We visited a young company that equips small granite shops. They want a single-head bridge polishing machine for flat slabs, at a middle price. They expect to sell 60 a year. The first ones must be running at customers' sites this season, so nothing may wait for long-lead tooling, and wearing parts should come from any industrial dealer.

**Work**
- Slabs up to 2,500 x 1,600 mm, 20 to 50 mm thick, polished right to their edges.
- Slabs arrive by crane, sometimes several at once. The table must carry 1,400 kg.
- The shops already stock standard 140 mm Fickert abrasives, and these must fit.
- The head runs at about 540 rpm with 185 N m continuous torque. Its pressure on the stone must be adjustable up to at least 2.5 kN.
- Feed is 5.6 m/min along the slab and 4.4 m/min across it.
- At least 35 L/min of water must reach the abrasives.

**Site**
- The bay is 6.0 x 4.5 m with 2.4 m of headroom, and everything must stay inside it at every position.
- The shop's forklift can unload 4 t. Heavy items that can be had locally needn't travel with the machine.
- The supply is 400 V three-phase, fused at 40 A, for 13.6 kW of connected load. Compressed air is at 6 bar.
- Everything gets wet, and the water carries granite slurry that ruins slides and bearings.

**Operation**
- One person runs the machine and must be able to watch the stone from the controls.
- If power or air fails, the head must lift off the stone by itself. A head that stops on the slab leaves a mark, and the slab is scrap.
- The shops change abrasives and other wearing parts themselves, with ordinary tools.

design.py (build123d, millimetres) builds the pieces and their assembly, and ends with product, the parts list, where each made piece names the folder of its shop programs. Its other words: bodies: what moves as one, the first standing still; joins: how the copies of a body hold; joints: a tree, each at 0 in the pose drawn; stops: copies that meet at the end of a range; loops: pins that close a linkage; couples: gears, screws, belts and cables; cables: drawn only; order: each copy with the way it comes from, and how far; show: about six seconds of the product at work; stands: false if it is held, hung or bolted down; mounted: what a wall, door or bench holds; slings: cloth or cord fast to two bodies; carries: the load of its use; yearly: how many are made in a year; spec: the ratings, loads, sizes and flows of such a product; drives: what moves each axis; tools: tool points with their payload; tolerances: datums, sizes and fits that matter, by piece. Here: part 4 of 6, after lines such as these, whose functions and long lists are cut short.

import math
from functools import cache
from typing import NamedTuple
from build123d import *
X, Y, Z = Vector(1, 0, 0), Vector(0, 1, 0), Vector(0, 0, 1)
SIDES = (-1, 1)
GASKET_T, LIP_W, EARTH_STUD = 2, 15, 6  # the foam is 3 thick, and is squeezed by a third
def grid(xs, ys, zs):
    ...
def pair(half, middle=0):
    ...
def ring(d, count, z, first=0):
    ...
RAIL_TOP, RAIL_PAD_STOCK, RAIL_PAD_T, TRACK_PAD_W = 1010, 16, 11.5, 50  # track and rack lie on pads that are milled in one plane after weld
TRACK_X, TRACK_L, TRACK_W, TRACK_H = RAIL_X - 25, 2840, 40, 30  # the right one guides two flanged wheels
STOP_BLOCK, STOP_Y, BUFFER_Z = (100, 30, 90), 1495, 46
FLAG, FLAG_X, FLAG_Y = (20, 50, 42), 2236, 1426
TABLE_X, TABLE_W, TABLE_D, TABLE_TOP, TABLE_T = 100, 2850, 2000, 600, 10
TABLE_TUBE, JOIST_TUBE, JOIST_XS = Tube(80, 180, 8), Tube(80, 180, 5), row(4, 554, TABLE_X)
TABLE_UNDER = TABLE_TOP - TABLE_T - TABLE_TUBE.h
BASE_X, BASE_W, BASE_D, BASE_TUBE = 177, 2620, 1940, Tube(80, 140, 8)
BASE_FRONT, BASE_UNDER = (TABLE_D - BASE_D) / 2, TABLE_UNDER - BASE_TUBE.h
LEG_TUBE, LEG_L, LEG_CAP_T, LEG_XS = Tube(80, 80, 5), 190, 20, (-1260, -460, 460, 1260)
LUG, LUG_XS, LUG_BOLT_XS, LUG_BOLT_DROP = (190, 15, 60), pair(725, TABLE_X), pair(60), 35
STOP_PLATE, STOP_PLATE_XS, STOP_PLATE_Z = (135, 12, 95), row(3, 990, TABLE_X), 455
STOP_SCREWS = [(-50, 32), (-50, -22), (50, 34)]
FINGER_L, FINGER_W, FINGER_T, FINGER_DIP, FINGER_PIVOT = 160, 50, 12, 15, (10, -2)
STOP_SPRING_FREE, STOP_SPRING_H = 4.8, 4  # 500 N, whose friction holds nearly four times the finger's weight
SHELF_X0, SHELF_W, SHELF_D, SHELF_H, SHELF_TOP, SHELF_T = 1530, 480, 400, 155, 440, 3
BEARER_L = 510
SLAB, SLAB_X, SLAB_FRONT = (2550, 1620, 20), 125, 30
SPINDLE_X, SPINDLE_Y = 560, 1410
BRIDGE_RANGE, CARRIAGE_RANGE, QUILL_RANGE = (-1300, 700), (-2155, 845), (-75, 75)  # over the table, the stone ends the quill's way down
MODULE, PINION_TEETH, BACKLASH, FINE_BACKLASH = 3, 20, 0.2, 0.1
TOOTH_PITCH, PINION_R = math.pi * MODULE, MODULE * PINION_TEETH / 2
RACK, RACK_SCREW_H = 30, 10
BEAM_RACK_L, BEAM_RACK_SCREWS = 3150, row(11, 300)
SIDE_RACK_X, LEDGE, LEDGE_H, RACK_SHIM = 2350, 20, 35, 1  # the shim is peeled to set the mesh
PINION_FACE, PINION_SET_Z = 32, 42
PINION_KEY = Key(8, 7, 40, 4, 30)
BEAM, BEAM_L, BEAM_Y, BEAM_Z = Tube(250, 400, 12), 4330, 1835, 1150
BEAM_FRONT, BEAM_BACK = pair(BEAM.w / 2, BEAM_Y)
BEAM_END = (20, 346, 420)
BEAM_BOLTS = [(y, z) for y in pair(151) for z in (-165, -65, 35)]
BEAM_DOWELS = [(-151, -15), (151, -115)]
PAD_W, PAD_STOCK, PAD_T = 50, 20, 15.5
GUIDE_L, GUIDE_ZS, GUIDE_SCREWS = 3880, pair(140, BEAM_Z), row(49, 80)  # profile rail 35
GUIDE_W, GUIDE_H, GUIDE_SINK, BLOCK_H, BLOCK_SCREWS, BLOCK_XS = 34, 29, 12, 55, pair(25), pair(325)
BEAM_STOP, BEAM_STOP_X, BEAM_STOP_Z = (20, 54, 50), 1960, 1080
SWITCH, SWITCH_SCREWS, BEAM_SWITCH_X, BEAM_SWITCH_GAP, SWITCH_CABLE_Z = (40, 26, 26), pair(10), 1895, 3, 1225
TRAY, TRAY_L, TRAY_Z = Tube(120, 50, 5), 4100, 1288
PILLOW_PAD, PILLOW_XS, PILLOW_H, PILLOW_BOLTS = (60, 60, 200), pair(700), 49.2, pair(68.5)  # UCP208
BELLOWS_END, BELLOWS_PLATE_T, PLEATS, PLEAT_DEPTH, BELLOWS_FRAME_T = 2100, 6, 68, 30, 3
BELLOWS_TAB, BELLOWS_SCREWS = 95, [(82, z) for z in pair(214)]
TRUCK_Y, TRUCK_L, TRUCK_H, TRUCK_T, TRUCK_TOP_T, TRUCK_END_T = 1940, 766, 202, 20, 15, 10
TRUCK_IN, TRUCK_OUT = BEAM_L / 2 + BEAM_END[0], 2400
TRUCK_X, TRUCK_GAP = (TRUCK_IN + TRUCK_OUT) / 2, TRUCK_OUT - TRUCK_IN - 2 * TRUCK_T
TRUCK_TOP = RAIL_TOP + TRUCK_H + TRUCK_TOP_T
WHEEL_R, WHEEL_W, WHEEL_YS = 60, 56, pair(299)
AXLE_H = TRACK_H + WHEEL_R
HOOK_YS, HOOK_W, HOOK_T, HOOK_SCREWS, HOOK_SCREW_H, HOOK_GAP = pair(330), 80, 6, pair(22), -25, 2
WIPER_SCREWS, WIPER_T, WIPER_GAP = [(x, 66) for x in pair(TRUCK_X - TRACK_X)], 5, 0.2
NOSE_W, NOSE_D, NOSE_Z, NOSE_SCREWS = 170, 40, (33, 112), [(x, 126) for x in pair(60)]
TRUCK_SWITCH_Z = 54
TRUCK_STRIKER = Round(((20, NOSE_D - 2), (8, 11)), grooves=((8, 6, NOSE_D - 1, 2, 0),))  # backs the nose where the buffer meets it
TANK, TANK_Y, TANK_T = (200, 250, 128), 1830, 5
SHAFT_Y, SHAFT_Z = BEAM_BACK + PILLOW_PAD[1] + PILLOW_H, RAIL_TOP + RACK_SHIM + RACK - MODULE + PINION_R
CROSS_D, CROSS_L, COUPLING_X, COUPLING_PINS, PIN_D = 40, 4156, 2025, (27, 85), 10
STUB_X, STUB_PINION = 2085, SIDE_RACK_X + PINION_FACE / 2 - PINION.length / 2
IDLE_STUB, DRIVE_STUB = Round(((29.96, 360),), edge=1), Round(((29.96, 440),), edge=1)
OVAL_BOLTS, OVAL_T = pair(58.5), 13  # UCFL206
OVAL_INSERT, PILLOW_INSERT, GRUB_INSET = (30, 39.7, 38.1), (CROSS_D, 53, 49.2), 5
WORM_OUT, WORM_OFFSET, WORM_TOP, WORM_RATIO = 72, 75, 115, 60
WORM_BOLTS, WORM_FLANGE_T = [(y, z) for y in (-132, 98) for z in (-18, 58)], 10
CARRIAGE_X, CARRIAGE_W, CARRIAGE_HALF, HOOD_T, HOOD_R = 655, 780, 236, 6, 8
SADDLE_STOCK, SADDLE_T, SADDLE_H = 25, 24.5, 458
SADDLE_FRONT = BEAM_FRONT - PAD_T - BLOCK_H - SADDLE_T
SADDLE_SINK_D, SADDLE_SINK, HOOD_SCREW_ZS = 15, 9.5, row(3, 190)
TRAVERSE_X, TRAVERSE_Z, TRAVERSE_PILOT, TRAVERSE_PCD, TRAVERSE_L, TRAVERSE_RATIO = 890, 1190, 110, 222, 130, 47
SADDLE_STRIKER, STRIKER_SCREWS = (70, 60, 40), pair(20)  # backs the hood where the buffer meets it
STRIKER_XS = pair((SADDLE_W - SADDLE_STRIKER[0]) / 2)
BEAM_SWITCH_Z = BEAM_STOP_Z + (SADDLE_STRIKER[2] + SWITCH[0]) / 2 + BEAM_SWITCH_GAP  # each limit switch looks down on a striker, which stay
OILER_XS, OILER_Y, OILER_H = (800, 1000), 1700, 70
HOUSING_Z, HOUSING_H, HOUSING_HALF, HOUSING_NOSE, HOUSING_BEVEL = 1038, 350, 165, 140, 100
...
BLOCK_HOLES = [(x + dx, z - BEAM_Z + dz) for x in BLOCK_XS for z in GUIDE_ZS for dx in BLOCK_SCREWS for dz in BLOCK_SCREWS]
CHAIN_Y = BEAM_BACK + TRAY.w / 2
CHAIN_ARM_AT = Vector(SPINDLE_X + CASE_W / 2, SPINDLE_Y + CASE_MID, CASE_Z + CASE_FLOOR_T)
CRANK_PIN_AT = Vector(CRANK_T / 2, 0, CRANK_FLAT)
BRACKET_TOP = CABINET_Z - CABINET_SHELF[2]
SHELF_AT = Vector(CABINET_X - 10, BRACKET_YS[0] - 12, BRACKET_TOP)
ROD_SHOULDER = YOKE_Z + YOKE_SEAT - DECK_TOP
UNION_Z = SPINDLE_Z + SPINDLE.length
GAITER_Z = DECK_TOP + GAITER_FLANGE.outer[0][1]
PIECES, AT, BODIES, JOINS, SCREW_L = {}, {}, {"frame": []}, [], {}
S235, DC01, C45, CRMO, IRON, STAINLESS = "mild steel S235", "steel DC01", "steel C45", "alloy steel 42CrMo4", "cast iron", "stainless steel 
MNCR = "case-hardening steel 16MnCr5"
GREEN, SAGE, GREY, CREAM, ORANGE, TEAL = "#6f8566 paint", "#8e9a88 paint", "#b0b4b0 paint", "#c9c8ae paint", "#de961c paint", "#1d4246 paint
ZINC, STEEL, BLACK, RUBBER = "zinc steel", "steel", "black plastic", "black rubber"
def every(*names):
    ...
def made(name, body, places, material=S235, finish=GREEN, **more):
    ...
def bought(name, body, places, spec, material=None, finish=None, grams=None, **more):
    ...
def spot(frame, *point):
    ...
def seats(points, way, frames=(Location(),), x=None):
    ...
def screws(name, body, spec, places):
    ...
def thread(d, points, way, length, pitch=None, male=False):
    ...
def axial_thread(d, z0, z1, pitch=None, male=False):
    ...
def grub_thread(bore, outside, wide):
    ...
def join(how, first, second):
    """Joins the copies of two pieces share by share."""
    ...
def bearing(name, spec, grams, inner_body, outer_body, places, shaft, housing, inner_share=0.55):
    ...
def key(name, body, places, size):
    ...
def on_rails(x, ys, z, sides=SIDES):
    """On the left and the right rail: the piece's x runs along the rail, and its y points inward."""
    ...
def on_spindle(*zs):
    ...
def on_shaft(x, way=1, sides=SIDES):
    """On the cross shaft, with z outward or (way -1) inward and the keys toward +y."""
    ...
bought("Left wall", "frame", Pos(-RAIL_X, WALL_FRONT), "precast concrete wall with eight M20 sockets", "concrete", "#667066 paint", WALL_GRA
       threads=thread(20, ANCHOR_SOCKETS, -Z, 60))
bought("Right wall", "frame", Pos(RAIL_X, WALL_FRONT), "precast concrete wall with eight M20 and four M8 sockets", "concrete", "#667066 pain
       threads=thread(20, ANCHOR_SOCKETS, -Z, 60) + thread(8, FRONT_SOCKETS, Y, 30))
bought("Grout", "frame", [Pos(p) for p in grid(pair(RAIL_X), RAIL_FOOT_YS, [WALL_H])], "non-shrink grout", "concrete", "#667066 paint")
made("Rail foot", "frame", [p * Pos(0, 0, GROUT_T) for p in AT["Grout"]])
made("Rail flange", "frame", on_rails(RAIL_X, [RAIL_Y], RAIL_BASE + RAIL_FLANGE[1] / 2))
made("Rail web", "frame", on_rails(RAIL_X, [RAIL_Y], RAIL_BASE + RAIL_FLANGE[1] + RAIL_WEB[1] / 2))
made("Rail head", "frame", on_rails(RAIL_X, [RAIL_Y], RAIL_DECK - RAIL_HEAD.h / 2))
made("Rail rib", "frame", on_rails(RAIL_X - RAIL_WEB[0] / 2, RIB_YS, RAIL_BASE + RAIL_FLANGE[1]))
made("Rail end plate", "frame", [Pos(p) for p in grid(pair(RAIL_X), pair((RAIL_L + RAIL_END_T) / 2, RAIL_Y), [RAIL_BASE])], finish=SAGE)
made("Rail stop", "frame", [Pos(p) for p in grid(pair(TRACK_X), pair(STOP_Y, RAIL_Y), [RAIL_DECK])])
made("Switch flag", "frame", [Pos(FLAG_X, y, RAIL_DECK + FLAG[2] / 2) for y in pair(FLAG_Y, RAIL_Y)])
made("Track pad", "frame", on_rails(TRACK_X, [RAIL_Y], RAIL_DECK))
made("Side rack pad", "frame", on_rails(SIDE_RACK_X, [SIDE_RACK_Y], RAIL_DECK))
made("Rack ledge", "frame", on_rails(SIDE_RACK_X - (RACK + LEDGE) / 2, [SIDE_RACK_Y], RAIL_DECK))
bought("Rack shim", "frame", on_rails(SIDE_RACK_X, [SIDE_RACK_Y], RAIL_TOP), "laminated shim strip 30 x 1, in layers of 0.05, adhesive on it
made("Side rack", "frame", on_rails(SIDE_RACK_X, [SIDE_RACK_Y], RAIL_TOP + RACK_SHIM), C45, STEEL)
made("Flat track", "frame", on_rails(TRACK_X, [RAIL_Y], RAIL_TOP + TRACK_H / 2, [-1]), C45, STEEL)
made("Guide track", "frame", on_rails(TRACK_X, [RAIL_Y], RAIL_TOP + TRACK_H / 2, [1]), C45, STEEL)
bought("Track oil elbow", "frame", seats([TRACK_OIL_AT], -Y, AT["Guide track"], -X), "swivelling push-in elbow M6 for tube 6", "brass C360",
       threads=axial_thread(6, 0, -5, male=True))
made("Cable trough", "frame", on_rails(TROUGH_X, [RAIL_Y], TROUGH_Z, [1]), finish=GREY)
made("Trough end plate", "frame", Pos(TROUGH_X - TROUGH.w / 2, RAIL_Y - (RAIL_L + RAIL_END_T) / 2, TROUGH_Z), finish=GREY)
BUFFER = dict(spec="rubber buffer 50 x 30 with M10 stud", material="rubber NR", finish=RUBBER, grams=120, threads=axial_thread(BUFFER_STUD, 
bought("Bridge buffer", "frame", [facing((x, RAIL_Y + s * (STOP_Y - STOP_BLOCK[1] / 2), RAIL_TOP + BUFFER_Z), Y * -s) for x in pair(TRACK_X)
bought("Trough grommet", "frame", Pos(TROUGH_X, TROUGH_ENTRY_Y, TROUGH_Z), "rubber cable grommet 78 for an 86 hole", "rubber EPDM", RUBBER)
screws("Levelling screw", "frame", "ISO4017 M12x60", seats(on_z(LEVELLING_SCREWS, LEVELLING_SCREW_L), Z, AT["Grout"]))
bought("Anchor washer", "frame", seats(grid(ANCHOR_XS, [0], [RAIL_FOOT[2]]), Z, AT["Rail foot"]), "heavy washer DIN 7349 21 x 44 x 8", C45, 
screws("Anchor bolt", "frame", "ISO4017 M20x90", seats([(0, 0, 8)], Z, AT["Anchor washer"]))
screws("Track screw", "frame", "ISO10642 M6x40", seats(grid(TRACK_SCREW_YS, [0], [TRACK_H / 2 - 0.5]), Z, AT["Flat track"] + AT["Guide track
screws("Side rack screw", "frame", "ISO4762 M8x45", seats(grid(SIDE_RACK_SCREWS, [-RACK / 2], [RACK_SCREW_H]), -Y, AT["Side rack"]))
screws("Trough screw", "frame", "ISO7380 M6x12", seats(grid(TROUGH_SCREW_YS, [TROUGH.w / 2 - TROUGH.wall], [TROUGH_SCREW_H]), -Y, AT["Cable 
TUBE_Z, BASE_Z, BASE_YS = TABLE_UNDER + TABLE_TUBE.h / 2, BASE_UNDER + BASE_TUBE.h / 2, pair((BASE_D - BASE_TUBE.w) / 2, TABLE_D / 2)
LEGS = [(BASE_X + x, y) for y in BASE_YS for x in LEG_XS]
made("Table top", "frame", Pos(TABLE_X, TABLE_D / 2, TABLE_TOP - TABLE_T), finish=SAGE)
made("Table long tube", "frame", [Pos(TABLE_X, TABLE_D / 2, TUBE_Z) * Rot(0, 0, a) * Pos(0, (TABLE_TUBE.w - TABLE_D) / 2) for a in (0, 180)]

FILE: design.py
made("Table side tube", "frame", [Pos(TABLE_X) * p for p in on_rails((TABLE_W - TABLE_TUBE.w) / 2, [TABLE_D / 2], TUBE_Z)], finish=SAGE)
made("Table joist", "frame", [Pos(x, TABLE_D / 2, TUBE_Z) * Rot(0, 0, 90) for x in JOIST_XS], finish=SAGE)
made("Table lug", "frame", [Pos(x, TABLE_D / 2, TABLE_UNDER) * Rot(0, 0, a) * Pos(0, -(BASE_D + LUG[1]) / 2) for a in (0, 180) for x in LUG_XS], finish=SAGE)
made("Base long tube", "frame", [Pos(BASE_X, y, BASE_Z) * Rot(a, 0, 0) for y, a in zip(BASE_YS, (0, 180))], finish=SAGE)
made("Base side tube", "frame", [Pos(BASE_X) * p for p in on_rails((BASE_W - BASE_TUBE.w) / 2, [TABLE_D / 2], BASE_Z)], finish=SAGE)
made("Base leg", "frame", [Pos(x, y, BASE_UNDER - LEG_L / 2) * Rot(0, 90, 0) for x, y in LEGS], finish=SAGE)
made("Leg cap", "frame", [Pos(x, y, BASE_UNDER - LEG_L - LEG_CAP_T) for x, y in LEGS], finish=SAGE)
bought("Levelling foot", "frame", [Pos(x, y) for x, y in LEGS], "machine levelling foot M20 x 100, base 100, 25 kN", C45, ZINC, threads=axial_thread(20, 34, 120, male=True))
bought("Foot nut", "frame", [p * Pos(0, 0, -10) for p in AT["Leg cap"]], "ISO4035 M20")
made("Shelf bearer", "frame", [Pos(BASE_X + (BASE_W + BEARER_L) / 2, y, BASE_Z) for y in pair((SHELF_D - LEG_TUBE.w) / 2 - SHELF_T, BASE_FRONT + SHELF_D / 2)], finish=SAGE)
made("Tool shelf", "frame", Pos(SHELF_X0 + SHELF_W / 2, BASE_FRONT + SHELF_D / 2, SHELF_TOP), finish=SAGE)
made("Slab stop plate", "frame", [Pos(x, 0, STOP_PLATE_Z) for x in STOP_PLATE_XS], finish="#a3ad9e paint")
STOPS = [f"slab stop {k + 1}" for k in range(len(STOP_PLATE_XS))]
made("Slab stop", STOPS, [p * Pos(FINGER_PIVOT[0], -STOP_PLATE[1], FINGER_PIVOT[1]) * Rot(0, FINGER_DIP, 0) for p in AT["Slab stop plate"]], finish="#a3ad9e paint")
bought("Stop spring", "frame", seats([(0, -FINGER_T, 0)], -Y, AT["Slab stop"]), f"three disc springs DIN 2093 B 25 in series, free height {STOP_SPRING_FREE}", "spring steel", ZINC)
bought("Stop bolt, thread lock", "frame", seats([(0, 0, 0)], -Y, AT["Slab stop"]), "shoulder screw ISO 7379 12 x 16 M10", CRMO, ZINC,
       threads=axial_thread(10, 0, -16, male=True))
screws("Stop plate screw", "frame", "ISO10642 M8x20", seats(on_y(STOP_SCREWS, 0.5 - STOP_PLATE[1]), -Y, AT["Slab stop plate"]))
screws("Lug screw", "frame", "ISO4762 M8x25", seats(grid(LUG_BOLT_XS, [-LUG[1] / 2], [-LUG_BOLT_DROP]), -Y, AT["Table lug"]))
bought("Granite slab", "frame", Pos(SLAB_X, SLAB_FRONT, TABLE_TOP), "granite slab 2550 x 1620 x 20", "granite", "#3c414c paint", 223000, prop=True)
bought("Coarse abrasive stack", "frame", Pos(1605, 270, SHELF_TOP), "stack of spare abrasives, grit 120", "stone", "#1f5a48 paint", 4200, prop=True)
bought("Medium abrasive stack", "frame", Pos(1717, 270, SHELF_TOP), "stack of spare abrasives, grit 400", "stone", "#96705c paint", 4600, prop=True)
bought("Fine abrasive stack", "frame", Pos(1838, 270, SHELF_TOP), "stack of spare abrasives, grit 1500", "stone", "#48521f paint", 4800, prop=True)
made("Head prop", "frame", [Pos(1955, y, SHELF_TOP) for y in (120, 200)], finish=ORANGE)
for a, b in (("Table long tube", "Table top"), ("Table side tube", "Table top"), ("Table lug", "Table long tube"), ("Base leg", "Base long tube"), ("Leg cap", "Base leg"),
             ("Shelf bearer", ["Base side tube-2"]), ("Shelf bearer", "Tool shelf"),
             *[(a, [c]) for a, b in (("Table side tube", "Table long tube"), ("Table joist", "Table long tube"), ("Base side tube", "Base long tube")) for c in every(b)]):
    join("weld", a, b)
STACKS = every("Coarse abrasive stack", "Medium abrasive stack", "Fine abrasive stack")
join("rests", "Granite slab", "Table top")
join("rests", STACKS, "Tool shelf")
join("rests", "Head prop", "Tool shelf")

# ---- Trucks
TRUCK_ENDS = [Pos(x, TRUCK_Y, RAIL_TOP) * Rot(0, 0, a) * Pos(0, -TRUCK_L / 2) for x in pair(TRUCK_X) for a in (0, 180)]
WHEELS = [f"{side} {end} wheel" for side in ("left", "right") for end in ("front", "rear")]


def on_axles(*xs, way=1):
    return [facing((s * x, TRUCK_Y + y, RAIL_TOP + AXLE_H), X * s * way) for s in SIDES for y in WHEEL_YS for x in xs]


made("Truck inner plate", "bridge", [Pos(x, TRUCK_Y, RAIL_TOP) for x in pair(TRUCK_IN + TRUCK_T / 2)])
made("Truck idle plate", "bridge", Pos(TRUCK_T / 2 - TRUCK_OUT, TRUCK_Y, RAIL_TOP))
made("Truck drive plate", "bridge", Pos(TRUCK_OUT - TRUCK_T / 2, TRUCK_Y, RAIL_TOP))
made("Left truck top", "bridge", Pos(-TRUCK_X, TRUCK_Y, RAIL_TOP + TRUCK_H))
made("Right truck top", "bridge", Pos(TRUCK_X, TRUCK_Y, RAIL_TOP + TRUCK_H))
made("Truck end plate", "bridge", TRUCK_ENDS)
made("Truck nose", "bridge", TRUCK_ENDS, DC01, SAGE)
WIPERS = [Pos(s * TRUCK_X, y, RAIL_TOP) * Rot(0, 0, 90 + 90 * s) for s in SIDES for y in pair((TRUCK_L + WIPER_T) / 2, TRUCK_Y)]
made("Flat wiper", "bridge", WIPERS, "acetal (POM)", BLACK)
made("Truck striker", "bridge", [facing((x, TRUCK_Y + s * (TRUCK_L / 2 + TRUCK_STRIKER.outer[0][1]), RAIL_TOP + BUFFER_Z), Y * -s) for s in SIDES for x in pair(TRACK_X)], C45, ZINC,
     threads=axial_thread(8, NOSE_D, TRUCK_STRIKER.length, male=True))
PIECES["Truck end plate"]["threads"] = thread(8, grid(pair(TRUCK_X - TRACK_X), [0], [BUFFER_Z]), Y, TRUCK_END_T)
made("Lift hook", "bridge", [Pos(s * TRUCK_IN, TRUCK_Y + y, RAIL_TOP) * Rot(0, 0, 90 - 90 * s) for s in SIDES for y in HOOK_YS])
made("Flat wheel", WHEELS[:2], on_axles(TRACK_X - WHEEL_W / 2)[:2], C45, STEEL)
made("Guide wheel", WHEELS[2:], on_axles(TRACK_X - WHEEL_W / 2)[2:], C45, STEEL)
made("Wheel axle", "bridge", on_axles(TRUCK_IN - 22), C45, STEEL)
made("Axle spacer", "bridge", on_axles(TRUCK_IN + TRUCK_T), C45, STEEL)
ALL_WHEELS = every("Flat wheel", "Guide wheel")
bearing("Wheel bearing", "deep-groove ball bearing 6205-2RS, 25 x 52 x 15", 130, "bridge", WHEELS, on_axles(TRACK_X - 15, TRACK_X), None, ALL_WHEELS)
bought("Wheel circlip", WHEELS, on_axles(TRACK_X + 15), "internal circlip DIN 472 52 x 2", "spring steel", "blackened steel", flexible=True)
bought("Axle washer", "bridge", on_axles(TRUCK_IN, way=-1), "heavy washer DIN 7349 17 x 40 x 6", C45, ZINC)
bought("Axle nut, thread lock", "bridge", on_axles(TRUCK_IN - 6, way=-1), "ISO4032 M16")
made("Oil tank", "bridge", Pos(-TRUCK_X, TANK_Y, TRUCK_TOP))
made("Oil tank end", "bridge", [Pos(-TRUCK_X, y, TRUCK_TOP) for y in pair((TANK[1] + TANK_T) / 2, TANK_Y)])
bought("Hand lubricator", "bridge", Pos(-TRUCK_X, TANK_Y, TRUCK_TOP + TANK[2]), "hand plunger oil pump with filler dome", STAINLESS, "chrome", 1400)
LIMIT_SWITCH = dict(spec="inductive limit switch 40 x 26 x 26, 24 V, NC, IP67", material="PBT-GF30", finish="#d8b020 plastic", grams=60)
bought("Bridge limit switch", "bridge", [p * Pos(s * (TRUCK_X - FLAG_X), 0, TRUCK_SWITCH_Z) * Rot(0, 90, 0) for p, s in zip(TRUCK_ENDS[2:], SIDES)], **LIMIT_SWITCH)
screws("Nose screw, thread lock", "bridge", "ISO7380 M5x10", seats(on_y(NOSE_SCREWS, -SHEET_T), -Y, TRUCK_ENDS))
screws("Wiper screw", "bridge", "ISO4762 M5x12", seats(on_y(WIPER_SCREWS, -WIPER_T), -Y, TRUCK_ENDS))
screws("Hook screw, thread lock", "bridge", "ISO4762 M8x25", seats(grid([-HOOK_T], HOOK_SCREWS, [HOOK_SCREW_H]), -X, AT["Lift hook"]))
screws("Lubricator screw", "bridge", "ISO7380 M5x10", seats(ring(164, 2, 4, 90), Z, AT["Hand lubricator"]))
OUTER_PLATES, TRUCK_TOPS = every("Truck idle plate", "Truck drive plate"), every("Left truck top", "Right truck top")
for a, b in (("Truck inner plate", TRUCK_TOPS), (OUTER_PLATES, TRUCK_TOPS), ("Truck end plate", "Truck inner plate"), ("Truck end plate", OUTER_PLATES),
             ("Oil tank", "Left truck top"), ("Oil tank end", "Oil tank"), ("Oil tank end", "Left truck top")):
    join("weld", a, b)

# ---- Beam
BEAM_AT = Pos(0, BEAM_Y, BEAM_Z)
BEAM_RACK_X, BEAM_RACK_Z = TRAVERSE_X - 69 * TOOTH_PITCH, TRAVERSE_Z - PINION_R + MODULE - RACK
made("Beam", "bridge", BEAM_AT)
made("Beam end plate", "bridge", [BEAM_AT * Pos(x) for x in pair((BEAM_L + BEAM_END[0]) / 2)])
made("Guide pad", "bridge", [Pos(0, BEAM_FRONT, z) for z in GUIDE_ZS])
made("Rack pad", "bridge", Pos(BEAM_RACK_X, BEAM_FRONT, BEAM_RACK_Z + RACK_SCREW_H))
made("Beam stop", "bridge", [Pos(x, BEAM_FRONT, BEAM_STOP_Z) for x in pair(BEAM_STOP_X)])
made("Switch pad", "bridge", [Pos(x, BEAM_FRONT, BEAM_SWITCH_Z) * Rot(0, 90, 0) for x in pair(BEAM_SWITCH_X)])
made("Pillow pad", "bridge", [Pos(x, BEAM_BACK, SHAFT_Z) for x in PILLOW_XS])
made("Chain tray", "bridge", Pos(0, CHAIN_Y, TRAY_Z))
made("Bellows plate", "bridge", [BEAM_AT * Pos(x) for x in pair(BELLOWS_END + BELLOWS_PLATE_T / 2)])
made("Beam rack", "bridge", Pos(BEAM_RACK_X, BEAM_FRONT - PAD_T - RACK / 2, BEAM_RACK_Z), C45, STEEL)
GUIDE = "profile rail and carriage 35, standard, 3880 long, 49.5 kN"
bought("Profile rail", "bridge", seats(grid([0], [BEAM_FRONT - PAD_T], GUIDE_ZS), -Y, x=X), GUIDE, "bearing steel", "ground steel", 23900)
bought("Guide block", "carriage", seats(grid([CARRIAGE_X + x for x in BLOCK_XS], [BEAM_FRONT - PAD_T], GUIDE_ZS), -Y, x=X), GUIDE, "bearing steel", "ground steel", 1450,
       threads=thread(8, grid(BLOCK_SCREWS, BLOCK_SCREWS, [BLOCK_H]), -Z, 12))
bought("Carriage buffer", "bridge", [p * facing((-s * BEAM_STOP[0] / 2, -27, 0), X * -s) for p, s in zip(AT["Beam stop"], SIDES)], **BUFFER)
bought("Carriage limit switch", "bridge", [p * Pos(0, -10) for p in AT["Switch pad"]], **LIMIT_SWITCH)
bought("Beam dowel", "bridge", [p for s in SIDES for p in seats(on_x(BEAM_DOWELS, s * BEAM_L / 2), X * s, [BEAM_AT])], "ISO2338 10x40")
screws("Beam bolt", "bridge", "ISO4017 M16x40", [p for s in SIDES for p in seats(on_x(BEAM_BOLTS, s * BEAM_L / 2), X * -s, [BEAM_AT])])
screws("Profile rail screw", "bridge", "ISO4762 M8x30", seats(grid(GUIDE_SCREWS, [0], [GUIDE_H - GUIDE_SINK]), Z, AT["Profile rail"]))
screws("Beam rack screw", "bridge", "ISO4762 M8x40", seats(grid(BEAM_RACK_SCREWS, [-RACK / 2], [RACK_SCREW_H]), -Y, AT["Beam rack"]))
screws("Switch screw", "bridge", "ISO4762 M5x25", seats(grid(SWITCH_SCREWS, [8 - SWITCH[1]], [0]), -Y, AT["Bridge limit switch"] + AT["Carriage limit switch"]))
BEAM_FITTINGS = ("Beam end plate", "Guide pad", "Rack pad", "Beam stop", "Switch pad", "Pillow pad", "Chain tray", "Bellows plate")
join("weld", every(*BEAM_FITTINGS), "Beam")
join("press", "Beam dowel", "Truck inner plate")

# ---- Cross shaft and bridge drive
TRAVERSE_AT = facing((TRAVERSE_X, SADDLE_FRONT, TRAVERSE_Z), Y, -Z)
BRIDGE_MOTOR_AT = facing((TRUCK_OUT + WORM_OUT, SHAFT_Y - WORM_OFFSET, SHAFT_Z + WORM_TOP), -Z, -Y)
PINION_BODIES = ["cross shaft", "cross shaft", "traverse pinion"]
made("Cross shaft", "cross shaft", Pos(0, SHAFT_Y, SHAFT_Z), C45, STEEL)
made("Shaft coupling", "cross shaft", on_shaft(COUPLING_X), C45, "blackened steel")
made("Idle stub shaft", "cross shaft", on_shaft(STUB_X, sides=[-1]), C45, STEEL)
made("Drive stub shaft", "cross shaft", on_shaft(STUB_X, sides=[1]), C45, STEEL)
made("Pinion", PINION_BODIES, on_shaft(SIDE_RACK_X + PINION_FACE / 2, -1) + [TRAVERSE_AT * facing((0, 0, 79), -Z, X)], CRMO, STEEL)
key("Cross shaft key", "cross shaft", on_shaft(STUB_PINION) + on_shaft(TRUCK_OUT + WORM_OUT, sides=[1]), PINION_KEY)
screws("Pinion set screw, thread lock", PINION_BODIES, "ISO4026 M8x10", seats([(-24.99, 0, PINION_SET_Z)], -X, AT["Pinion"]))
bought("Coupling pin", "cross shaft", seats(grid([-30], [0], COUPLING_PINS), X, AT["Shaft coupling"]), "spring pin ISO 8752 10 x 60", "spring steel", "blackened steel")
OVAL, PILLOW = "flanged bearing unit UCFL206, shaft 30, 19.5 kN", "cast pillow block with ball insert for a 40 shaft, 29.6 kN"
bought("Flange bearing housing", "bridge", [p * Rot(0, 0, 90) for p in on_shaft(TRUCK_IN, -1)] + on_shaft(TRUCK_OUT, sides=[-1]), OVAL, IRON, TEAL, 720)

bought("Flange bearing insert", "cross shaft", on_shaft(TRUCK_IN - 2, -1) + on_shaft(TRUCK_OUT + 2, sides=[-1]), OVAL, "bearing steel 100Cr6", STEEL, 180,
       threads=grub_thread(*OVAL_INSERT))
bought("Pillow block housing", "bridge", seats(grid(PILLOW_XS, [SHAFT_Y], [SHAFT_Z]), X, x=-Z), PILLOW, IRON, TEAL, 1600)
bought("Pillow block insert", "cross shaft", [p * Pos(0, 0, -19) for p in AT["Pillow block housing"]], PILLOW, "bearing steel 100Cr6", STEEL, 400,
       threads=grub_thread(*PILLOW_INSERT))
screws("Insert grub screw", "cross shaft", "ISO4026 M6x6", seats([(IDLE_STUB.outer[0][0] / 2 + 6, 0, OVAL_INSERT[2] - GRUB_INSET)], X, AT["Flange bearing insert"])
       + seats([(CROSS_D / 2 + 6, 0, PILLOW_INSERT[2] - GRUB_INSET)], X, AT["Pillow block insert"]))
screws("Flange bearing bolt", "bridge", "ISO4017 M14x30", seats(grid(OVAL_BOLTS, [0], [OVAL_T]), Z, AT["Flange bearing housing"]))
screws("Pillow block bolt", "bridge", "ISO4017 M14x40", seats(grid(PILLOW_BOLTS, [18 - PILLOW_H], [0]), Y, AT["Pillow block housing"]))
WORM_DRIVE = "worm gearbox 75, 60:1, with induction motor 90S 1.1 kW 1400 rpm 400 V 2.6 A and incremental encoder"
bought("Bridge reducer", "bridge", Pos(TRUCK_OUT, SHAFT_Y, SHAFT_Z), WORM_DRIVE, "aluminium", TEAL, 6500)
bought("Bridge worm wheel", "cross shaft", on_shaft(TRUCK_OUT + WORM_OUT - 56, sides=[1]), WORM_DRIVE, "phosphor bronze", "bronze", 2500)
bought("Bridge motor stator", "bridge", BRIDGE_MOTOR_AT, WORM_DRIVE, "aluminium", TEAL, 9000)
bought("Bridge motor cowl", "bridge", BRIDGE_MOTOR_AT, WORM_DRIVE, DC01, TEAL, 400)
bought("Bridge encoder", "bridge", BRIDGE_MOTOR_AT, WORM_DRIVE, "aluminium", BLACK, 200)
bought("Bridge motor rotor", "bridge rotor", BRIDGE_MOTOR_AT, WORM_DRIVE, C45, STEEL, 4200)
screws("Reducer screw", "bridge", "ISO4762 M10x30", seats(on_x(WORM_BOLTS, WORM_FLANGE_T), X, AT["Bridge reducer"]))
join("press", "Coupling pin", "Shaft coupling")

# ---- Carriage
SADDLE_AT, TRAVERSE_MOTOR_AT = Pos(CARRIAGE_X, SADDLE_FRONT, BEAM_Z), TRAVERSE_AT * Pos(0, 0, -TRAVERSE_L)
made("Saddle", "carriage", SADDLE_AT)
made("Saddle striker", "carriage", [SADDLE_AT * Pos(x, SADDLE_T, BEAM_STOP_Z - BEAM_Z) for x in STRIKER_XS])
made("Carriage hood", "carriage", SADDLE_AT)
made("Spindle housing", "carriage", on_spindle(HOUSING_Z), IRON)
made("Quill bush", "carriage", on_spindle(HOUSING_Z) + seats([(0, 0, HOUSING_H)], -Z, on_spindle(HOUSING_Z)), "phosphor bronze", "bronze")
bought("Grease nipple", "carriage", seats(GREASE_POINTS, GREASE_WAY, AT["Spindle housing"]), "grease nipple M8, cone head", C45, ZINC, threads=axial_thread(8, 0, -6, male=True))
bought("Quill wiper", "carriage", AT["Quill bush"][0] * facing(Z * BUSH.inner[0][1], -Z), "metal-cased wiper seal 160 x 172 x 7", "rubber NBR", RUBBER, 45)  # lip outward
made("Quill key", "carriage", seats([(QUILL_KEY.length - QUILL_KEY.outer[-1][1] - HOUSING_HALF, 0, HOUSING_H / 2)], -X, on_spindle(HOUSING_Z)), C45, "blackened steel",
     threads=axial_thread(20, 65, 80, male=True))
PIECES["Spindle housing"]["threads"] = thread(20, [(6 - HOUSING_HALF, 0, HOUSING_H / 2)], X, HOUSING_WALL - 6)
bought("Housing dowel", "carriage", seats(on_y(HOUSING_DOWELS, HOUSING_BACK - 26), Y, on_spindle(HOUSING_Z)), "ISO2338 10x50")
bought("Drip oiler", "carriage", [Pos(x, OILER_Y, BEAM_Z + CARRIAGE_HALF) for x in OILER_XS], "metering drip oiler M10 with a tee for tube 10", "brass C360", "chrome", 120,
       threads=axial_thread(10, 0, -6, male=True))
CYCLO_DRIVE = "cycloidal gearbox 47:1 with induction motor 80M 0.75 kW 1400 rpm 400 V 1.9 A and incremental encoder"
bought("Traverse reducer", "carriage", TRAVERSE_AT, CYCLO_DRIVE, IRON, TEAL, 22000)
bought("Traverse output shaft", "traverse pinion", TRAVERSE_AT, CYCLO_DRIVE, C45, STEEL, 2600)
bought("Traverse motor stator", "carriage", TRAVERSE_MOTOR_AT, CYCLO_DRIVE, "aluminium", TEAL, 7000)
bought("Traverse motor cowl", "carriage", TRAVERSE_MOTOR_AT, CYCLO_DRIVE, DC01, TEAL, 350)
bought("Traverse encoder", "carriage", TRAVERSE_MOTOR_AT, CYCLO_DRIVE, "aluminium", BLACK, 200)
bought("Traverse motor rotor", "traverse rotor", TRAVERSE_MOTOR_AT, CYCLO_DRIVE, C45, STEEL, 4300)
screws("Block screw", "carriage", "ISO4762 M8x25", seats(on_y(BLOCK_HOLES, SADDLE_SINK), -Y, [SADDLE_AT]))
screws("Striker screw", "carriage", "ISO10642 M12x45", seats(grid(STRIKER_SCREWS, [-SADDLE_T], [0]), -Y, AT["Saddle striker"]))
screws("Housing bolt", "carriage", "ISO4017 M16x50", seats(on_y(HOUSING_BOLTS, HOUSING_BACK + SADDLE_T), Y, on_spindle(HOUSING_Z)))
screws("Hood screw", "carriage", "ISO10642 M6x16", [p for s in SIDES for p in seats(grid([s * CARRIAGE_W / 2], [12], HOOD_SCREW_ZS), X * s, [SADDLE_AT])])
screws("Traverse screw", "carriage", "ISO4762 M12x35", seats(ring(TRAVERSE_PCD, 4, -15, -30), -Z, [TRAVERSE_AT]))
join("press", "Quill bush", "Spindle housing")
join("press", "Quill wiper", ["Quill bush-1"])
join("press", "Housing dowel", "Spindle housing")
LEFT_BELLOWS_L, RIGHT_BELLOWS_L = (BELLOWS_END - CARRIAGE_W / 2 - s * CARRIAGE_X for s in SIDES)
BELLOWS = dict(material="fabric", finish="#bfae14 plastic", grams=4500, flexible=True)
bought("Left bellows", "bridge", BEAM_AT * Pos(-BELLOWS_END), f"left way bellows, PVC-coated fabric, {PLEATS} pleats, 176 to 3270 long", **BELLOWS)
bought("Right bellows", "bridge", BEAM_AT * Pos(BELLOWS_END - RIGHT_BELLOWS_L), f"right way bellows, PVC-coated fabric, {PLEATS} pleats, 176 to 3270 long", **BELLOWS)
screws("Bellows end screw, thread lock", "bridge", "ISO7380 M5x10", [p for s in SIDES for p in seats(on_x(BELLOWS_SCREWS, s * (BELLOWS_END - BELLOWS_FRAME_T)), X * -s, [BEAM_AT])])
screws("Bellows hood screw, thread lock", "carriage", "ISO7380 M5x10",
       [p for s in SIDES for p in seats(on_x(BELLOWS_SCREWS, CARRIAGE_X + s * (CARRIAGE_W / 2 + BELLOWS_FRAME_T)), X * s, [BEAM_AT])])

# ---- Belt case and spindle drive
MOTOR_Y = SPINDLE_Y + BELT_CENTRES
MAIN_MOTOR_AT = facing((SPINDLE_X, MOTOR_Y, DECK_TOP + MOTOR_PLATE[2]), -Z, -X)
made("Case floor", "carriage", on_spindle(CASE_Z))
made("Case wall", "carriage", [Pos(x, SPINDLE_Y + CASE_MID, CASE_Z + CASE_FLOOR_T) for x in pair((CASE_W - CASE_WALL_T) / 2, SPINDLE_X)])
made("Case deck", "carriage", on_spindle(DECK_Z))
made("Belt guard", "carriage", [Pos(SPINDLE_X, SPINDLE_Y + CASE_MID, CASE_Z) * Rot(0, 0, a) * Pos(0, -CASE_L / 2) for a in (0, 180)], DC01)
made("Jack bar", "carriage", Pos(SPINDLE_X, SPINDLE_Y + JACK_Y, DECK_TOP))
made("Motor plate", "carriage", Pos(SPINDLE_X, MOTOR_Y, DECK_TOP))
made("Pulley carrier", "carriage", on_spindle(CARRIER_Z), IRON, "blackened steel")
made("Gaiter flange", "carriage", on_spindle(DECK_TOP), "aluminium 6061-T6", "aluminium")
bought("Spline gaiter", "carriage", on_spindle(GAITER_Z), "round rubber gaiter with cuffs 105, 70 to 260 long", "rubber NBR", RUBBER, 180, flexible=True)
bought("Gaiter clip", ["carriage", "quill"], on_spindle(GAITER_Z + 1, COLUMN_Z + 1), "worm-drive hose clip DIN 3017, 100 to 120", STAINLESS, "stainless steel", 45)
bought("Depth collar", "spindle", on_spindle(PULLEY_Z - SLEEVE.outer[0][1] + SLEEVE.length - QUILL_RANGE[0]), "slit clamp collar 55 x 82 x 19", C45, "blackened steel",
       threads=thread(8, [COLLAR_SCREW_AT - Y * (COLLAR_SCREW_AT.Y + 1)], -Y, 17))
screws("Depth collar screw", "spindle", "ISO4762 M8x25", seats([COLLAR_SCREW_AT], Y, AT["Depth collar"]))
join("clamp", "Depth collar", ["Spindle-1"])
join("clamp", every("Gaiter clip", "Gaiter flange"), "Spline gaiter")
made("Spline sleeve", "pulley", on_spindle(PULLEY_Z - SLEEVE.outer[0][1]), CRMO, STEEL)
made("Spindle pulley", "pulley", on_spindle(PULLEY_Z), IRON, "blackened steel")
made("Motor pulley", "main rotor", Pos(SPINDLE_X, MOTOR_Y, PULLEY_Z) * Rot(0, 0, 180), IRON, "blackened steel")
made("Chain arm", "carriage", Pos(CHAIN_ARM_AT))
bearing("Pulley bearing", "deep-groove ball bearing 6014-2RS, 70 x 110 x 20", 600, "pulley", "carriage", on_spindle(CARRIER_Z + 5, CARRIER_Z + 25), "Spline sleeve", "Pulley carrier")
bought("Carrier circlip", "carriage", on_spindle(CARRIER_Z + 45), "internal snap ring SB 110 x 2.5", "spring steel", "blackened steel", flexible=True)
bought("Sleeve nut", "pulley", on_spindle(CARRIER_Z + 45), "self-locking shaft nut M70 x 2", C45, STEEL, threads=axial_thread(70, 0, 12, 2))
bought("V belt", "carriage", [p * Rot(0, 0, 90) for p in on_spindle(*[PULLEY_Z + z for z in BELT_ZS])], "cogged wedge belt XPA 1320", "rubber", RUBBER, 150, flexible=True)
SPINDLE_DRIVE = "IEC induction motor 160L V1, 11 kW, 970 rpm, 400 V 23 A"
bought("Main motor stator", "carriage", MAIN_MOTOR_AT, SPINDLE_DRIVE, IRON, "#262c3c paint", 88000)
bought("Main motor cowl", "carriage", MAIN_MOTOR_AT, SPINDLE_DRIVE, DC01, "#6c6e66 paint", 2200)
bought("Main motor rotor", "main rotor", MAIN_MOTOR_AT, SPINDLE_DRIVE, C45, STEEL, 34000, threads=axial_thread(16, MOTOR_SHAFT_L, MOTOR_SHAFT_L - MOTOR_CENTRE_L))
bought("Case dowel", "carriage", seats(on_z(CASE_DOWELS, CASE_FLOOR_T), -Z, AT["Case floor"]), "ISO2338 10x30")
bought("Deck dowel", "carriage", seats([(0, -CASE_MID, CASE_WALL_H + DECK_T)], -Z, AT["Case wall"]), "ISO2338 10x40")
screws("Case screw", "carriage", "ISO4017 M16x35", seats(on_z(CASE_BOLTS, CASE_FLOOR_T), Z, AT["Case floor"]))
screws("Deck screw", "carriage", "ISO4762 M8x30", seats(grid([0], DECK_SCREW_YS, [CASE_WALL_H + DECK_T]), Z, AT["Case wall"]))
screws("Carrier screw", "carriage", "ISO7380 M8x40", seats(ring(CARRIER_PCD, 4, GAITER_Z - DECK_TOP), Z, AT["Gaiter flange"]))
screws("Pulley screw, thread lock", "pulley", "ISO4762 M8x25", seats(ring(PULLEY_PCD, 4, 0), -Z, AT["Spline sleeve"]))
bought("Pulley washer", "main rotor", seats([(0, 0, 0)], -Z, AT["Motor pulley"]), "large washer ISO 7094 17.5 x 56 x 5", C45, ZINC)
screws("Pulley end bolt, thread lock", "main rotor", "ISO4017 M16x45", seats([(0, 0, 5)], Z, AT["Pulley washer"]))
screws("Motor bolt", "carriage", "ISO4017 M16x35", seats(ring(MOTOR_PCD, 4, -MOTOR_FLANGE_T, 45), -Z, [MAIN_MOTOR_AT]))
bought("Motor plate washer", "carriage", seats(on_z(MOTOR_PLATE_SCREWS, MOTOR_PLATE[2]), Z, AT["Motor plate"]), "heavy washer DIN 7349 13 x 30 x 6", C45, ZINC)
screws("Motor plate screw", "carriage", "ISO4762 M12x40", seats([(0, 0, 6)], Z, AT["Motor plate washer"]))
screws("Jack screw", "carriage", f"ISO4017 M8x{JACK_SCREW_L}", seats(grid(JACK_XS, [-MOTOR_PLATE[1] / 2 - JACK_SCREW_L], [JACK_H]), -Y, AT["Motor plate"]))
screws("Guard screw, thread lock", "carriage", "ISO7380 M5x10",
       [p for wall, s in zip(AT["Case wall"], SIDES) for p in seats(grid([s * (CASE_WALL_T / 2 + SHEET_T)], GUARD_SCREW_YS, GUARD_SCREW_HS), X * s, [wall])])
screws("Chain arm screw", "carriage", "ISO4762 M8x16", seats(grid([CHAIN_ARM_T], ARM_SCREW_YS, [ARM_H]), X, AT["Chain arm"]))
join("weld", "Case wall", "Case floor")
join("press", "Case dowel", "Spindle housing")
join("press", "Deck dowel", "Case wall")
bought("Jack lock nut", "carriage", seats(grid(JACK_XS, [-JACK_BAR[1] / 2], [JACK_H]), -Y, AT["Jack bar"]), "ISO4032 M8")
join("weld", "Jack bar", "Case deck")

# ---- Quill, spindle, cylinders and water feed
made("Quill", "quill", on_spindle(QUILL_Z)[0] * Rot(0, 0, 180), C45, "chrome")
made("Nose cap", "quill", on_spindle(QUILL_Z - 20), C45, ZINC, threads=thread(12, grid(POST_XS, [0], [0]), Z, 20))
made("Torque post", "quill", [Pos(SPINDLE_X + x, SPINDLE_Y, QUILL_Z - 4 - POST.length) for x in POST_XS], STAINLESS, "stainless steel", threads=axial_thread(12, 94, 107, male=True))
made("Spindle", "spindle", on_spindle(SPINDLE_Z), CRMO, "blackened steel")
made("Drive flange", "spindle", on_spindle(FLANGE_Z), C45, ZINC)
made("Thrust column", "quill", on_spindle(COLUMN_Z), C45, "#55585a paint")
made("Yoke", "quill", on_spindle(YOKE_Z), IRON, "#d2d4d6 paint")
bearing("Nose bearing", "angular-contact ball bearing 7214 B, 70 x 125 x 24", 1100, "spindle", "quill", on_spindle(QUILL_Z + 10, QUILL_Z + 34), "Spindle", "Quill")
bearing("Tail bearing", "deep-groove ball bearing 6212-2RS, 60 x 110 x 22", 780, "spindle", "quill", on_spindle(SPINDLE_Z + 404), "Spindle", None)
bearing("Thrust bearing", "angular-contact ball bearing 7208 B 2RS, 40 x 80 x 18", 370, "spindle", "quill", on_spindle(COLUMN_Z + 10, COLUMN_Z + 28), "Spindle", "Thrust column")
bought("Tail circlip", "spindle", on_spindle(SPINDLE_Z + 426), "external circlip DIN 471 60 x 2", "spring steel", "blackened steel", flexible=True)
bought("Column circlip", "quill", on_spindle(COLUMN_Z + 46), "internal circlip DIN 472 80 x 2.5", "spring steel", "blackened steel", flexible=True)
bought("Thrust nut", "spindle", on_spindle(COLUMN_Z + 46), "self-locking shaft nut M40 x 1.5", C45, STEEL, threads=axial_thread(40, 0, 11, 1.5))
bought("Flange nut", "spindle", seats([(0, 0, FLANGE.inner[0][1])], -Z, AT["Drive flange"]), "self-locking shaft nut M50 x 1.5", C45, STEEL, threads=axial_thread(50, 0, 11, 1.5))
key("Flange key", "spindle", on_spindle(FLANGE_KEY_Z), FLANGE_KEY)
BIG_SEAL = dict(spec="rotary shaft seal 90 x 110 x 12, type A, nbr", material="rubber NBR", finish=RUBBER, grams=70)
bought("Nose seal", "quill", AT["Nose cap"], **BIG_SEAL)
bought("Column seal", "quill", on_spindle(COLUMN_Z + COLUMN_SEAL_Z), "rotary shaft seal 35 x 80 x 12, type A, nbr", "rubber NBR", RUBBER, 75)
CYLINDER = "compact tie-rod air cylinder 80 x 150, 240 long over its rear flange, with throttles and two reed switches as position sensors, 3016 N at 6 bar"
bought("Cylinder barrel", "carriage", [Pos(SPINDLE_X + x, SPINDLE_Y, DECK_TOP) for x in CYLINDER_XS], CYLINDER, "aluminium", "aluminium", 3300)
bought("Cylinder rod", "quill", AT["Cylinder barrel"], CYLINDER, C45, "chrome", 1500, threads=axial_thread(20, ROD_SHOULDER, ROD_SHOULDER + 40, 1.5, True))
bought("Rod nut, thread lock", "quill", seats(grid(CYLINDER_XS, [0], [YOKE_NUT_SEAT]), Z, AT["Yoke"]), "ISO4032 M20x1.5")
UNION = "rotary union for water G3/4 with torque slot, 10 bar, 1500 rpm"
bought("Union rotor", "spindle", on_spindle(UNION_Z), UNION, STAINLESS, "stainless steel", 450, threads=axial_thread(UNION_THREAD[0], 0, -UNION_THREAD[2], UNION_THREAD[1], True))
bought("Union body", "quill", on_spindle(UNION_Z), UNION, "brass CW617N", "chrome", 1400, threads=axial_thread(20.96, ELBOW_Z - UNION_Z, ELBOW_Z - UNION_Z - 15, 1.814))
bought("Water elbow", "quill", on_spindle(ELBOW_Z)[0] * Rot(0, 0, ELBOW_TURN), "elbow G1/2 with long hose tail", "brass CW617N", "chrome", 260, threads=axial_thread(20.96, 0, -12, 1.814, True))
bought("Water valve", "carriage", Pos(CHAIN_ARM_AT + (0, VALVE_Y, VALVE_H)), "water solenoid valve G1/2 with flow switch, 24 V 8 W", "brass CW617N", "#3c463a paint", 650)

screws("Nose cap screw", "quill", "ISO7380 M8x30", seats(ring(NOSE_PCD, 6, 0, 30), -Z, AT["Nose cap"]))
screws("Cylinder screw", "carriage", "ISO4762 M10x30", seats(on_z(CYLINDER_SCREWS, CYLINDER_FLANGE_T), Z, AT["Cylinder barrel"]))
screws("Column screw", "quill", "ISO4762 M6x60", seats(ring(COLUMN_PCD, 4, YOKE_SCREW_SEAT, 45), Z, AT["Yoke"]))
screws("Union stop screw, thread lock", "quill", "ISO10642 M10x35", seats([UNION_STOP_AT], Y, AT["Yoke"]))
screws("Water valve screw, stainless A2", "carriage", "ISO4762 M5x12", seats(grid([4], pair(22), [0]), X, AT["Water valve"]))
join("press", "Nose seal", "Nose cap")
join("press", "Column seal", "Thrust column")

# ---- Head
SHOE_BODIES, SLIPPER_BODIES = ([f"{name} {k + 1}" for k in range(SHOES)] for name in ("shoe", "slipper"))


def shoe_rock(azimuth):
    """How far the swash groove has rocked the shoe at that azimuth, in degrees."""
    rock, a = 0, math.radians(azimuth)
    for _ in range(8):
        rock = math.asin((CRANK_THROW * math.cos(rock) * math.sin(a) - BALL_R * math.cos(a)) * math.tan(math.radians(CAM_TILT)) / CRANK_THROW)
    return math.degrees(rock)


SHOE_AZIMUTHS = [360 * k / SHOES for k in range(SHOES)]
SHOE_AT = [Pos(SPINDLE_X, SPINDLE_Y, SHOE_Z) * Rot(0, 0, a) * Rot(shoe_rock(a), 0, 0) for a in SHOE_AZIMUTHS]
SWASH_AT = Pos(SPINDLE_X, SPINDLE_Y, SHOE_Z) * Rot(0, CAM_TILT, 0)
SWASH_AXIS = Plane(SWASH_AT).z_dir
SLIPPER_AT = [facing(spot(p, BALL_R, CRANK_THROW, 0), SWASH_AXIS, SWASH_AXIS.cross(Plane(p).x_dir).cross(SWASH_AXIS)) for p in SHOE_AT]
PLANET_AT = Pos(SPINDLE_X + PLANET_R, SPINDLE_Y, PLANET_Z + 0.1)


def on_shoes(r, way=X):
    return seats([(r, 0, 0)], way, SHOE_AT, Z)


def on_links(r):
    return [on_spindle(COUPLING_SCREW_Z)[0] * facing(way * r, way) for way in LINK_WAYS]


CONE_ZS = pair(LOW_SPACER.length / 2 + CAM_BEARING[2], SHOE_Z)
made("Head shaft", "spindle", on_spindle(HEAD_SHAFT_Z), C45, ZINC)
made("Head hub", "spindle", on_spindle(HUB_Z), C45, ZINC)
made("Head body", "spindle", on_spindle(BODY_Z), IRON, ORANGE)
made("Head cover", "spindle", on_spindle(COVER_Z), IRON, ORANGE)
made("Head bell", "quill", on_spindle(BELL_TOP), DC01, ORANGE)
made("Head cap", "quill", on_spindle(CAP_Z), "aluminium 6061-T6", ORANGE)
made("Sun sleeve", "quill", on_spindle(SUN_Z), CRMO, STEEL)
made("Planet pinion", "planet", PLANET_AT * Rot(0, 0, 180 / PLANET_PINION_TEETH), MNCR, STEEL)
made("Planet wheel", "planet", PLANET_AT * Pos(0, 0, PLANET_PINION.outer[0][1]), CRMO, STEEL)
made("Planet bridge", "spindle", Pos(SPINDLE_X + PLANET_R, SPINDLE_Y, PLANET_Z - PLANET_BRIDGE[2]), C45, STEEL)
made("Planet post", "spindle", seats(grid([0], PLANET_POST_YS, [PLANET_BRIDGE[2]]), Z, AT["Planet bridge"]), C45, STEEL)
made("Planet pin", "spindle", AT["Planet bridge"], MNCR, "ground steel")
made("Cam gear", "cam", on_spindle(CAM_GEAR_Z), CRMO, STEEL)
made("Cam drum", "cam", on_spindle(CAM_Z), MNCR, STEEL)
made("Cam slipper", SLIPPER_BODIES, [p * Rot(a, 0, 0) for p in SLIPPER_AT for a in (0, 180)], "phosphor bronze", "bronze")
made("Balance weight", "spindle", seats(on_z(BALANCES, COVER_ROOF), -Z, AT["Head cover"]), finish=STEEL)
made("Short head spacer", "spindle", on_spindle(SHOE_Z - LOW_SPACER.length / 2), C45, STEEL)  # ground to leave the cam's bearings without play
made("Long head spacer", "spindle", on_spindle(CONE_ZS[1]), C45, STEEL)
made("Shoe housing", "spindle", on_shoes(SHOE_HOUSING_R), C45, ZINC)
made("Shoe shaft", SHOE_BODIES, on_shoes(CRANK_R), MNCR, "ground steel")
made("Shoe crank", SHOE_BODIES, [p * Pos(CRANK_R) for p in SHOE_AT], C45, STEEL)
made("Shoe arm", SHOE_BODIES, SHOE_AT, S235, ORANGE)
bought("Abrasive", SHOE_BODIES, SHOE_AT, "Fickert abrasive block 140, resin bond, on a tapered dovetail", "PA6", "#8a857a plastic", 750)
bought("Cam follower", SHOE_BODIES, seats([(CRANK_R, CRANK_THROW, 0)], -X, SHOE_AT), "hardened ball stud 16 with M10 x 11, thread lock", C45, STEEL, threads=axial_thread(10, 0, -11, male=True))
bought("Crank pin", SHOE_BODIES, seats([CRANK_PIN_AT], Z, AT["Shoe crank"]), "ground shoulder screw 6 x 35 M5, 12.9, thread lock", CRMO, "blackened steel",
       threads=axial_thread(CRANK_PIN_THREAD[0], -CRANK_PIN[1], -CRANK_PIN[1] - CRANK_PIN_THREAD[1], male=True))
bought("Slipper pin", SLIPPER_BODIES, seats(on_z(SLIPPER_PINS, -8), Z, SLIPPER_AT), "spring pin ISO 8752 3 x 16", "spring steel", "blackened steel")
key("Shoe key", SHOE_BODIES, on_shoes(SHOE_KEY_R), SHOE_KEY)
bought("Shoe washer", SHOE_BODIES, seats(grid([SHOE_ARM_RS[1]], [0], (0, ABRASIVE_STOP_Z)), X, SHOE_AT), "large washer 8.4 x 30 x 3", STAINLESS, "stainless steel")
bought("Inner shoe bearing", "spindle", on_shoes(NEEDLE_RS[0]), "drawn-cup needle bearing HK2520, 25 x 32 x 20", "bearing steel 100Cr6", STEEL, 33)
bought("Outer shoe bearing", "spindle", on_shoes(NEEDLE_RS[1]), "drawn-cup needle bearing HK3020, 30 x 37 x 20", "bearing steel 100Cr6", STEEL, 39)
bought("Shoe thrust washer", "spindle", on_shoes(CRANK_R + CRANK_T) + on_shoes(SHOE_HOUSING_R + SHOE_HOUSING.inner[0][1]), "sintered bronze thrust washer 25.2 x 36 x 2",
       "sintered bronze", "bronze")
bought("Shoe seal", "spindle", on_shoes(SHOE_HOUSING_R + SHOE_HOUSING.length, -X), "rotary shaft seal 30 x 40 x 7 with dust lip, nbr", "rubber NBR", RUBBER, 8)
bought("Planet bush", "planet", [PLANET_AT * Pos(0, 0, z) for z in (0, PLANET_PINION.length - 16)], "sintered bronze bush 12 x 16 x 16", "sintered bronze", "bronze")
bearing("Sun bearing", "deep-groove ball bearing 6009-2RS, 45 x 75 x 16", 240, "spindle", "quill", on_spindle(SUN_Z + SUN_SEAT_Z, SUN_Z + SUN_SEAT_Z + SUN_BEARING_W), "Head shaft", "Sun sleeve")
bearing("Cam bearing", "taper roller bearing 32913, 65 x 90 x 17, 45 kN", 320, "spindle", "cam", [p * Rot(a, 0, 0) for p, a in zip(on_spindle(*CONE_ZS), (0, 180))],
        "Head hub", "Cam drum", inner_share=0.75)
bought("Head circlip", "quill", on_spindle(SUN_Z + SUN_SEAT_Z + 2 * SUN_BEARING_W), "internal circlip DIN 472 75 x 2.5", "spring steel", "blackened steel", flexible=True)
bought("Head seal", "spindle", seats([(0, 0, HEAD_COVER.length)], -Z, AT["Head cover"]), **BIG_SEAL)
key("Head key", "spindle", on_spindle(HEAD_KEY_Z), HEAD_KEY)
bought("Head nut", "spindle", seats([(0, 0, HEAD_HUB.inner[0][1])], -Z, AT["Head hub"]), "self-locking shaft nut M45 x 1.5", STAINLESS, "stainless steel", threads=axial_thread(45, 0, 10, 1.5))
LINK = "rubber-metal bush 10 x 25 x 20/24, 2 kN radial"
bought("Coupling bush", "spindle", on_links((FLANGE_FLATS + LINK_CORE_L - LINK_L) / 2), LINK, "rubber NR", RUBBER, 14)  # with its outer steel skin
bought("Coupling bush core", "spindle", on_links(FLANGE_FLATS / 2), LINK, C45, ZINC, 22)
bought("Bell grommet", "quill", seats(grid(POST_XS, [0], [0]), Z, AT["Head bell"]), "polyurethane grommet 10 for a 16 hole, 95 Shore A", "TPU", RUBBER)
bought("Water gasket", "spindle", on_spindle(HEAD_SHAFT_Z + HEAD_SHAFT.inner[0][1]), "flat sealing ring 22 x 38 x 8", "rubber EPDM", RUBBER)
bought("Head O-ring", "spindle", on_spindle(BODY_Z + HEAD_BODY.grooves[0][2]), "ORING 257x3", "rubber NBR")
bought("Hub O-ring", "spindle", on_spindle(HUB_Z + HEAD_HUB.grooves[0][2]), "ORING 81x3", "rubber NBR")
bought("Keyway gasket", "spindle", on_spindle(HUB_Z + HEAD_HUB.length), "flat sealing ring 45 x 58 x 2", "rubber NBR", RUBBER)
bought("Oil plug ring", "spindle", seats(ring(PLUG_PCD, 2, 0, 90), -Z, AT["Head body"]) + [on_spindle(0)[0] * facing(*filler) for filler in FILLERS],
       "sealing ring DIN 7603 A 12 x 17 x 1.5", "copper", "copper")
bought("Oil plug", "spindle", seats([(0, 0, 1.5)], Z, AT["Oil plug ring"]), "screw plug DIN908 M12x1.5, steel, hexagon socket 6", C45, ZINC, threads=axial_thread(PLUG_D, 0, -12, PLUG_PITCH, True))
screws("Hub screw, thread lock", "spindle", "ISO10642 M6x20", seats(ring(HUB_PCD, HUB_SCREWS, 0), -Z, AT["Head hub"]))
screws("Balance screw, thread lock", "spindle", "ISO4762 M10x40", seats([(0, 0, BALANCE_T)], Z, AT["Balance weight"]))
screws("Planet screw, thread lock", "spindle", "ISO4762 M8x60", seats(grid([0], PLANET_POST_YS, [0]), -Z, AT["Planet bridge"]))
screws("Shoe screw, thread lock", SHOE_BODIES, "ISO7380 M8x16", seats([(0, 0, 3)], Z, AT["Shoe washer"]))
screws("Sun screw, thread lock", "quill", "ISO10642 M6x20", seats(ring(SUN_PCD, 4, SUN.length, 45), Z, AT["Sun sleeve"]))
screws("Cam screw, thread lock", "cam", "ISO10642 M5x40", seats(ring(CAM_PCD, 6, CAM_GEAR.length), Z, AT["Cam gear"]))
screws("Head cover screw, thread lock", "spindle", "ISO4762 M8x100", seats(ring(COVER_PCD, SHOES, 0, 30), -Z, AT["Head body"]))
screws("Bell screw, thread lock", "quill", "ISO7380 M6x16", seats(ring(BELL_PCD, 6, 0, 30), -Z, AT["Head bell"]))
screws("Head coupling screw, thread lock", "spindle", "ISO7380 M10x40", on_links(FLANGE_FLATS / 2 + LINK_CORE_L))
for a, b in (("Planet wheel", "Planet pinion"), ("Planet bush", "Planet pinion"), ("Planet pin", "Head cover"), ("Shoe housing", "Head body"),
             ("Inner shoe bearing", "Shoe housing"), ("Outer shoe bearing", "Shoe housing"), ("Shoe seal", "Shoe housing"), ("Head seal", "Head cover"),
             ("Coupling bush", "Head shaft"), ("Bell grommet", "Head bell"), *[(every("Slipper pin")[k::2], "Cam slipper") for k in (0, 1)]):
    join("press", a, b)
join("glue", "Coupling bush core", "Coupling bush")  # vulcanised
# An abrasive is bonded grit on a PA6 foot, tapped into its taper with a mallet and wedged tighter as the head turns
join("press", "Abrasive", "Shoe arm")

# ---- Cabinet
CABINET_AT = facing((CABINET_X, CABINET_Y, CABINET_Z + CABINET[0] / 2), Y, Z)
CABINET_FACE = CABINET[2] / 2 + SHEET_T
CONTROL_GEAR = dict(material="PC-ABS V0", finish="#c8cacb plastic")


def on_din_rail(*zs):
    return [CABINET_AT * Pos(DIN_RAIL_U, PANEL_DEPTH, z) for z in zs]


def on_lips(frame, box):
    return [frame * Pos(0, box[1], z) for z in pair((box[2] - LIP_W) / 2)]


def box_fixings(name, body, frame, box):
    bought(f"{name} nut", body, seats(lid_screws(box, box[1] - SHEET_T), -Y, [frame]), "CLINCH M5")
    bought(f"{name} gasket", body, frame * Pos(0, box[1]), f"self-adhesive EPDM foam gasket {box[0]} x {box[2]} x 3", "foam", RUBBER)
    screws(f"{name} cover screw", body, "ISO7380 M5x12", seats(lid_screws(box, box[1] + GASKET_T + SHEET_T), Y, [frame]))
    join("press", f"{name} nut", [f"{name} shell-1" if x else f"{name} lip-{1 + (z > 0)}" for x, _, z in lid_screws(box, 0)])


made("Cabinet bracket", "bridge", [Pos(TRUCK_OUT, y, BRACKET_TOP) for y in BRACKET_YS], finish=CREAM)
made("Cabinet shelf", "bridge", Pos(SHELF_AT), finish=CREAM)
made("Cabinet shell", "bridge", CABINET_AT, DC01, "#b3b5a2 paint")
made("Cabinet front end", "bridge", CABINET_AT * Pos(0, 0, -CABINET_FACE), DC01, "#b3b5a2 paint")
made("Cabinet rear end", "bridge", CABINET_AT * Pos(0, 0, CABINET[2] / 2), DC01, "#b3b5a2 paint")
made("Cabinet cover", "bridge", CABINET_AT * Pos(0, CABINET[1] + GASKET_T), DC01, "#b3b5a2 paint")
made("Cabinet lip", "bridge", on_lips(CABINET_AT, CABINET), DC01, "#b3b5a2 paint")
made("Mounting panel", "bridge", CABINET_AT, DC01, "#b3b5a2 paint")
box_fixings("Cabinet", "bridge", CABINET_AT, CABINET)
bought("DIN rail", "bridge", on_din_rail(0), "top-hat rail EN 60715 35 x 7.5, 600 long", DC01, ZINC)
bought("Terminal row", "bridge", on_din_rail(TERMINALS_V), "row of rail terminals with earth terminals, 41 A", grams=260, **CONTROL_GEAR)
bought("PLC", "bridge", on_din_rail(PLC_V), "PLC 24 V 6 W, 24 inputs with two encoder counters, 16 outputs", grams=450, **CONTROL_GEAR)
bought("Safety relay", "bridge", on_din_rail(RELAY_V), "two-channel safety relay with instant and 3 s delayed contacts, 24 V 2 W", "PC-ABS V0", "#e0c020 plastic", 190)
bought("Control supply", "bridge", on_din_rail(SUPPLY_V), "rail power supply 400 V to 24 V 5 A", grams=600, **CONTROL_GEAR)
bought("Contactor", "bridge", on_din_rail(*CONTACTOR_VS), "three-pole contactor 400 V 38 A AC-3, coil 24 V with diode", grams=540, **CONTROL_GEAR)
bought("Main breaker", "bridge", on_din_rail(MAIN_BREAKER_V), "three-pole circuit breaker 400 V 40 A with auxiliary contact", grams=520, **CONTROL_GEAR)
bought("Drive breaker", "bridge", on_din_rail(DRIVE_BREAKER_V), "three-pole circuit breaker 400 V 10 A", grams=360, **CONTROL_GEAR)
bought("Control breaker", "bridge", on_din_rail(CONTROL_BREAKER_V), "two-pole circuit breaker 400 V 2 A", grams=240, **CONTROL_GEAR)
bought("Pump starter", "bridge", CABINET_AT * Pos(DRIVE_U, PANEL_DEPTH, PUMP_STARTER_V), "twin motor starter 400 V 2.4 A with overload relays", "PC-ABS V0", BLACK, 600)
bought("Travel inverter", "bridge", [CABINET_AT * Pos(DRIVE_U, PANEL_DEPTH, v) for v in INVERTER_VS], "frequency inverter 400 V 4 A", "PC-ABS V0", BLACK, 1300)
bought("Spindle starter", "bridge", CABINET_AT * Pos(DRIVE_U, PANEL_DEPTH, STARTER_V), "soft starter 400 V 37 A with DC injection brake and overload relay", "PC-ABS V0", BLACK, 2400)
bought("Cable entry", "bridge", [CABINET_AT * facing((*ENTRY_AT, s * CABINET_FACE), Z * s, X) for s in SIDES], "cable entry plate with ten grommets and strain relief, IP65", "PA6 V0", BLACK, 90)
bought("Air set", "bridge", CABINET_AT * facing((*AIR_SET_AT, -CABINET_FACE), -Z, X), "air filter with non-return valve, two relieving regulators, gauge and pressure switch 24 V, G1/4", "aluminium", "#30362f paint", 1100)
bought("Air valve", "bridge", CABINET_AT * facing((*AIR_VALVE_AT, -CABINET_FACE), -Z, X), "3/2 direct-acting solenoid air valve, vented at rest, 0 to 8 bar, 24 V 8 W", "aluminium", "#30362f paint", 380)
VENTS = [CABINET_AT * Pos(u, v, CABINET_FACE) for u, v in VENT_ATS]
bought("Cabinet fan", "bridge", VENTS[0], "filter fan 150 x 150, 55 m3/h, 24 V 6 W, IP54", grams=600, **CONTROL_GEAR)
bought("Outlet filter", "bridge", VENTS[1], "outlet filter 150 x 150, IP54", grams=200, **CONTROL_GEAR)
bought("Vent nut", "bridge", seats(on_z(VENT_SCREWS, -SHEET_T), -Z, VENTS), "CLINCH M4")
screws("Vent screw, nylon patch", "bridge", "ISO4762 M4x12", seats(on_z(VENT_SCREWS, 8), Z, VENTS))
join("press", "Vent nut", "Cabinet rear end")
bought("Entry nut", "bridge", seats(grid([0], ENTRY_SCREWS, [-SHEET_T]), -Z, AT["Cable entry"]) + seats(grid([0], AIR_SCREWS, [-SHEET_T]), -Z, AT["Air set"] + AT["Air valve"]), "CLINCH M4")
screws("Shelf screw", "bridge", "ISO10642 M6x16", seats(grid(SHELF_SCREW_XS, [0], [CABINET_SHELF[2]]), Z, AT["Cabinet bracket"]))
screws("Cabinet screw, thread lock", "bridge", "ISO4762 M8x12", seats(on_x(CABINET_BOLTS, SHEET_T - CABINET[0] / 2), X, [CABINET_AT]))
screws("DIN rail screw, thread lock", "bridge", "ISO7380 M5x10", seats(grid([0], [1], DIN_SCREWS), Y, AT["DIN rail"]))
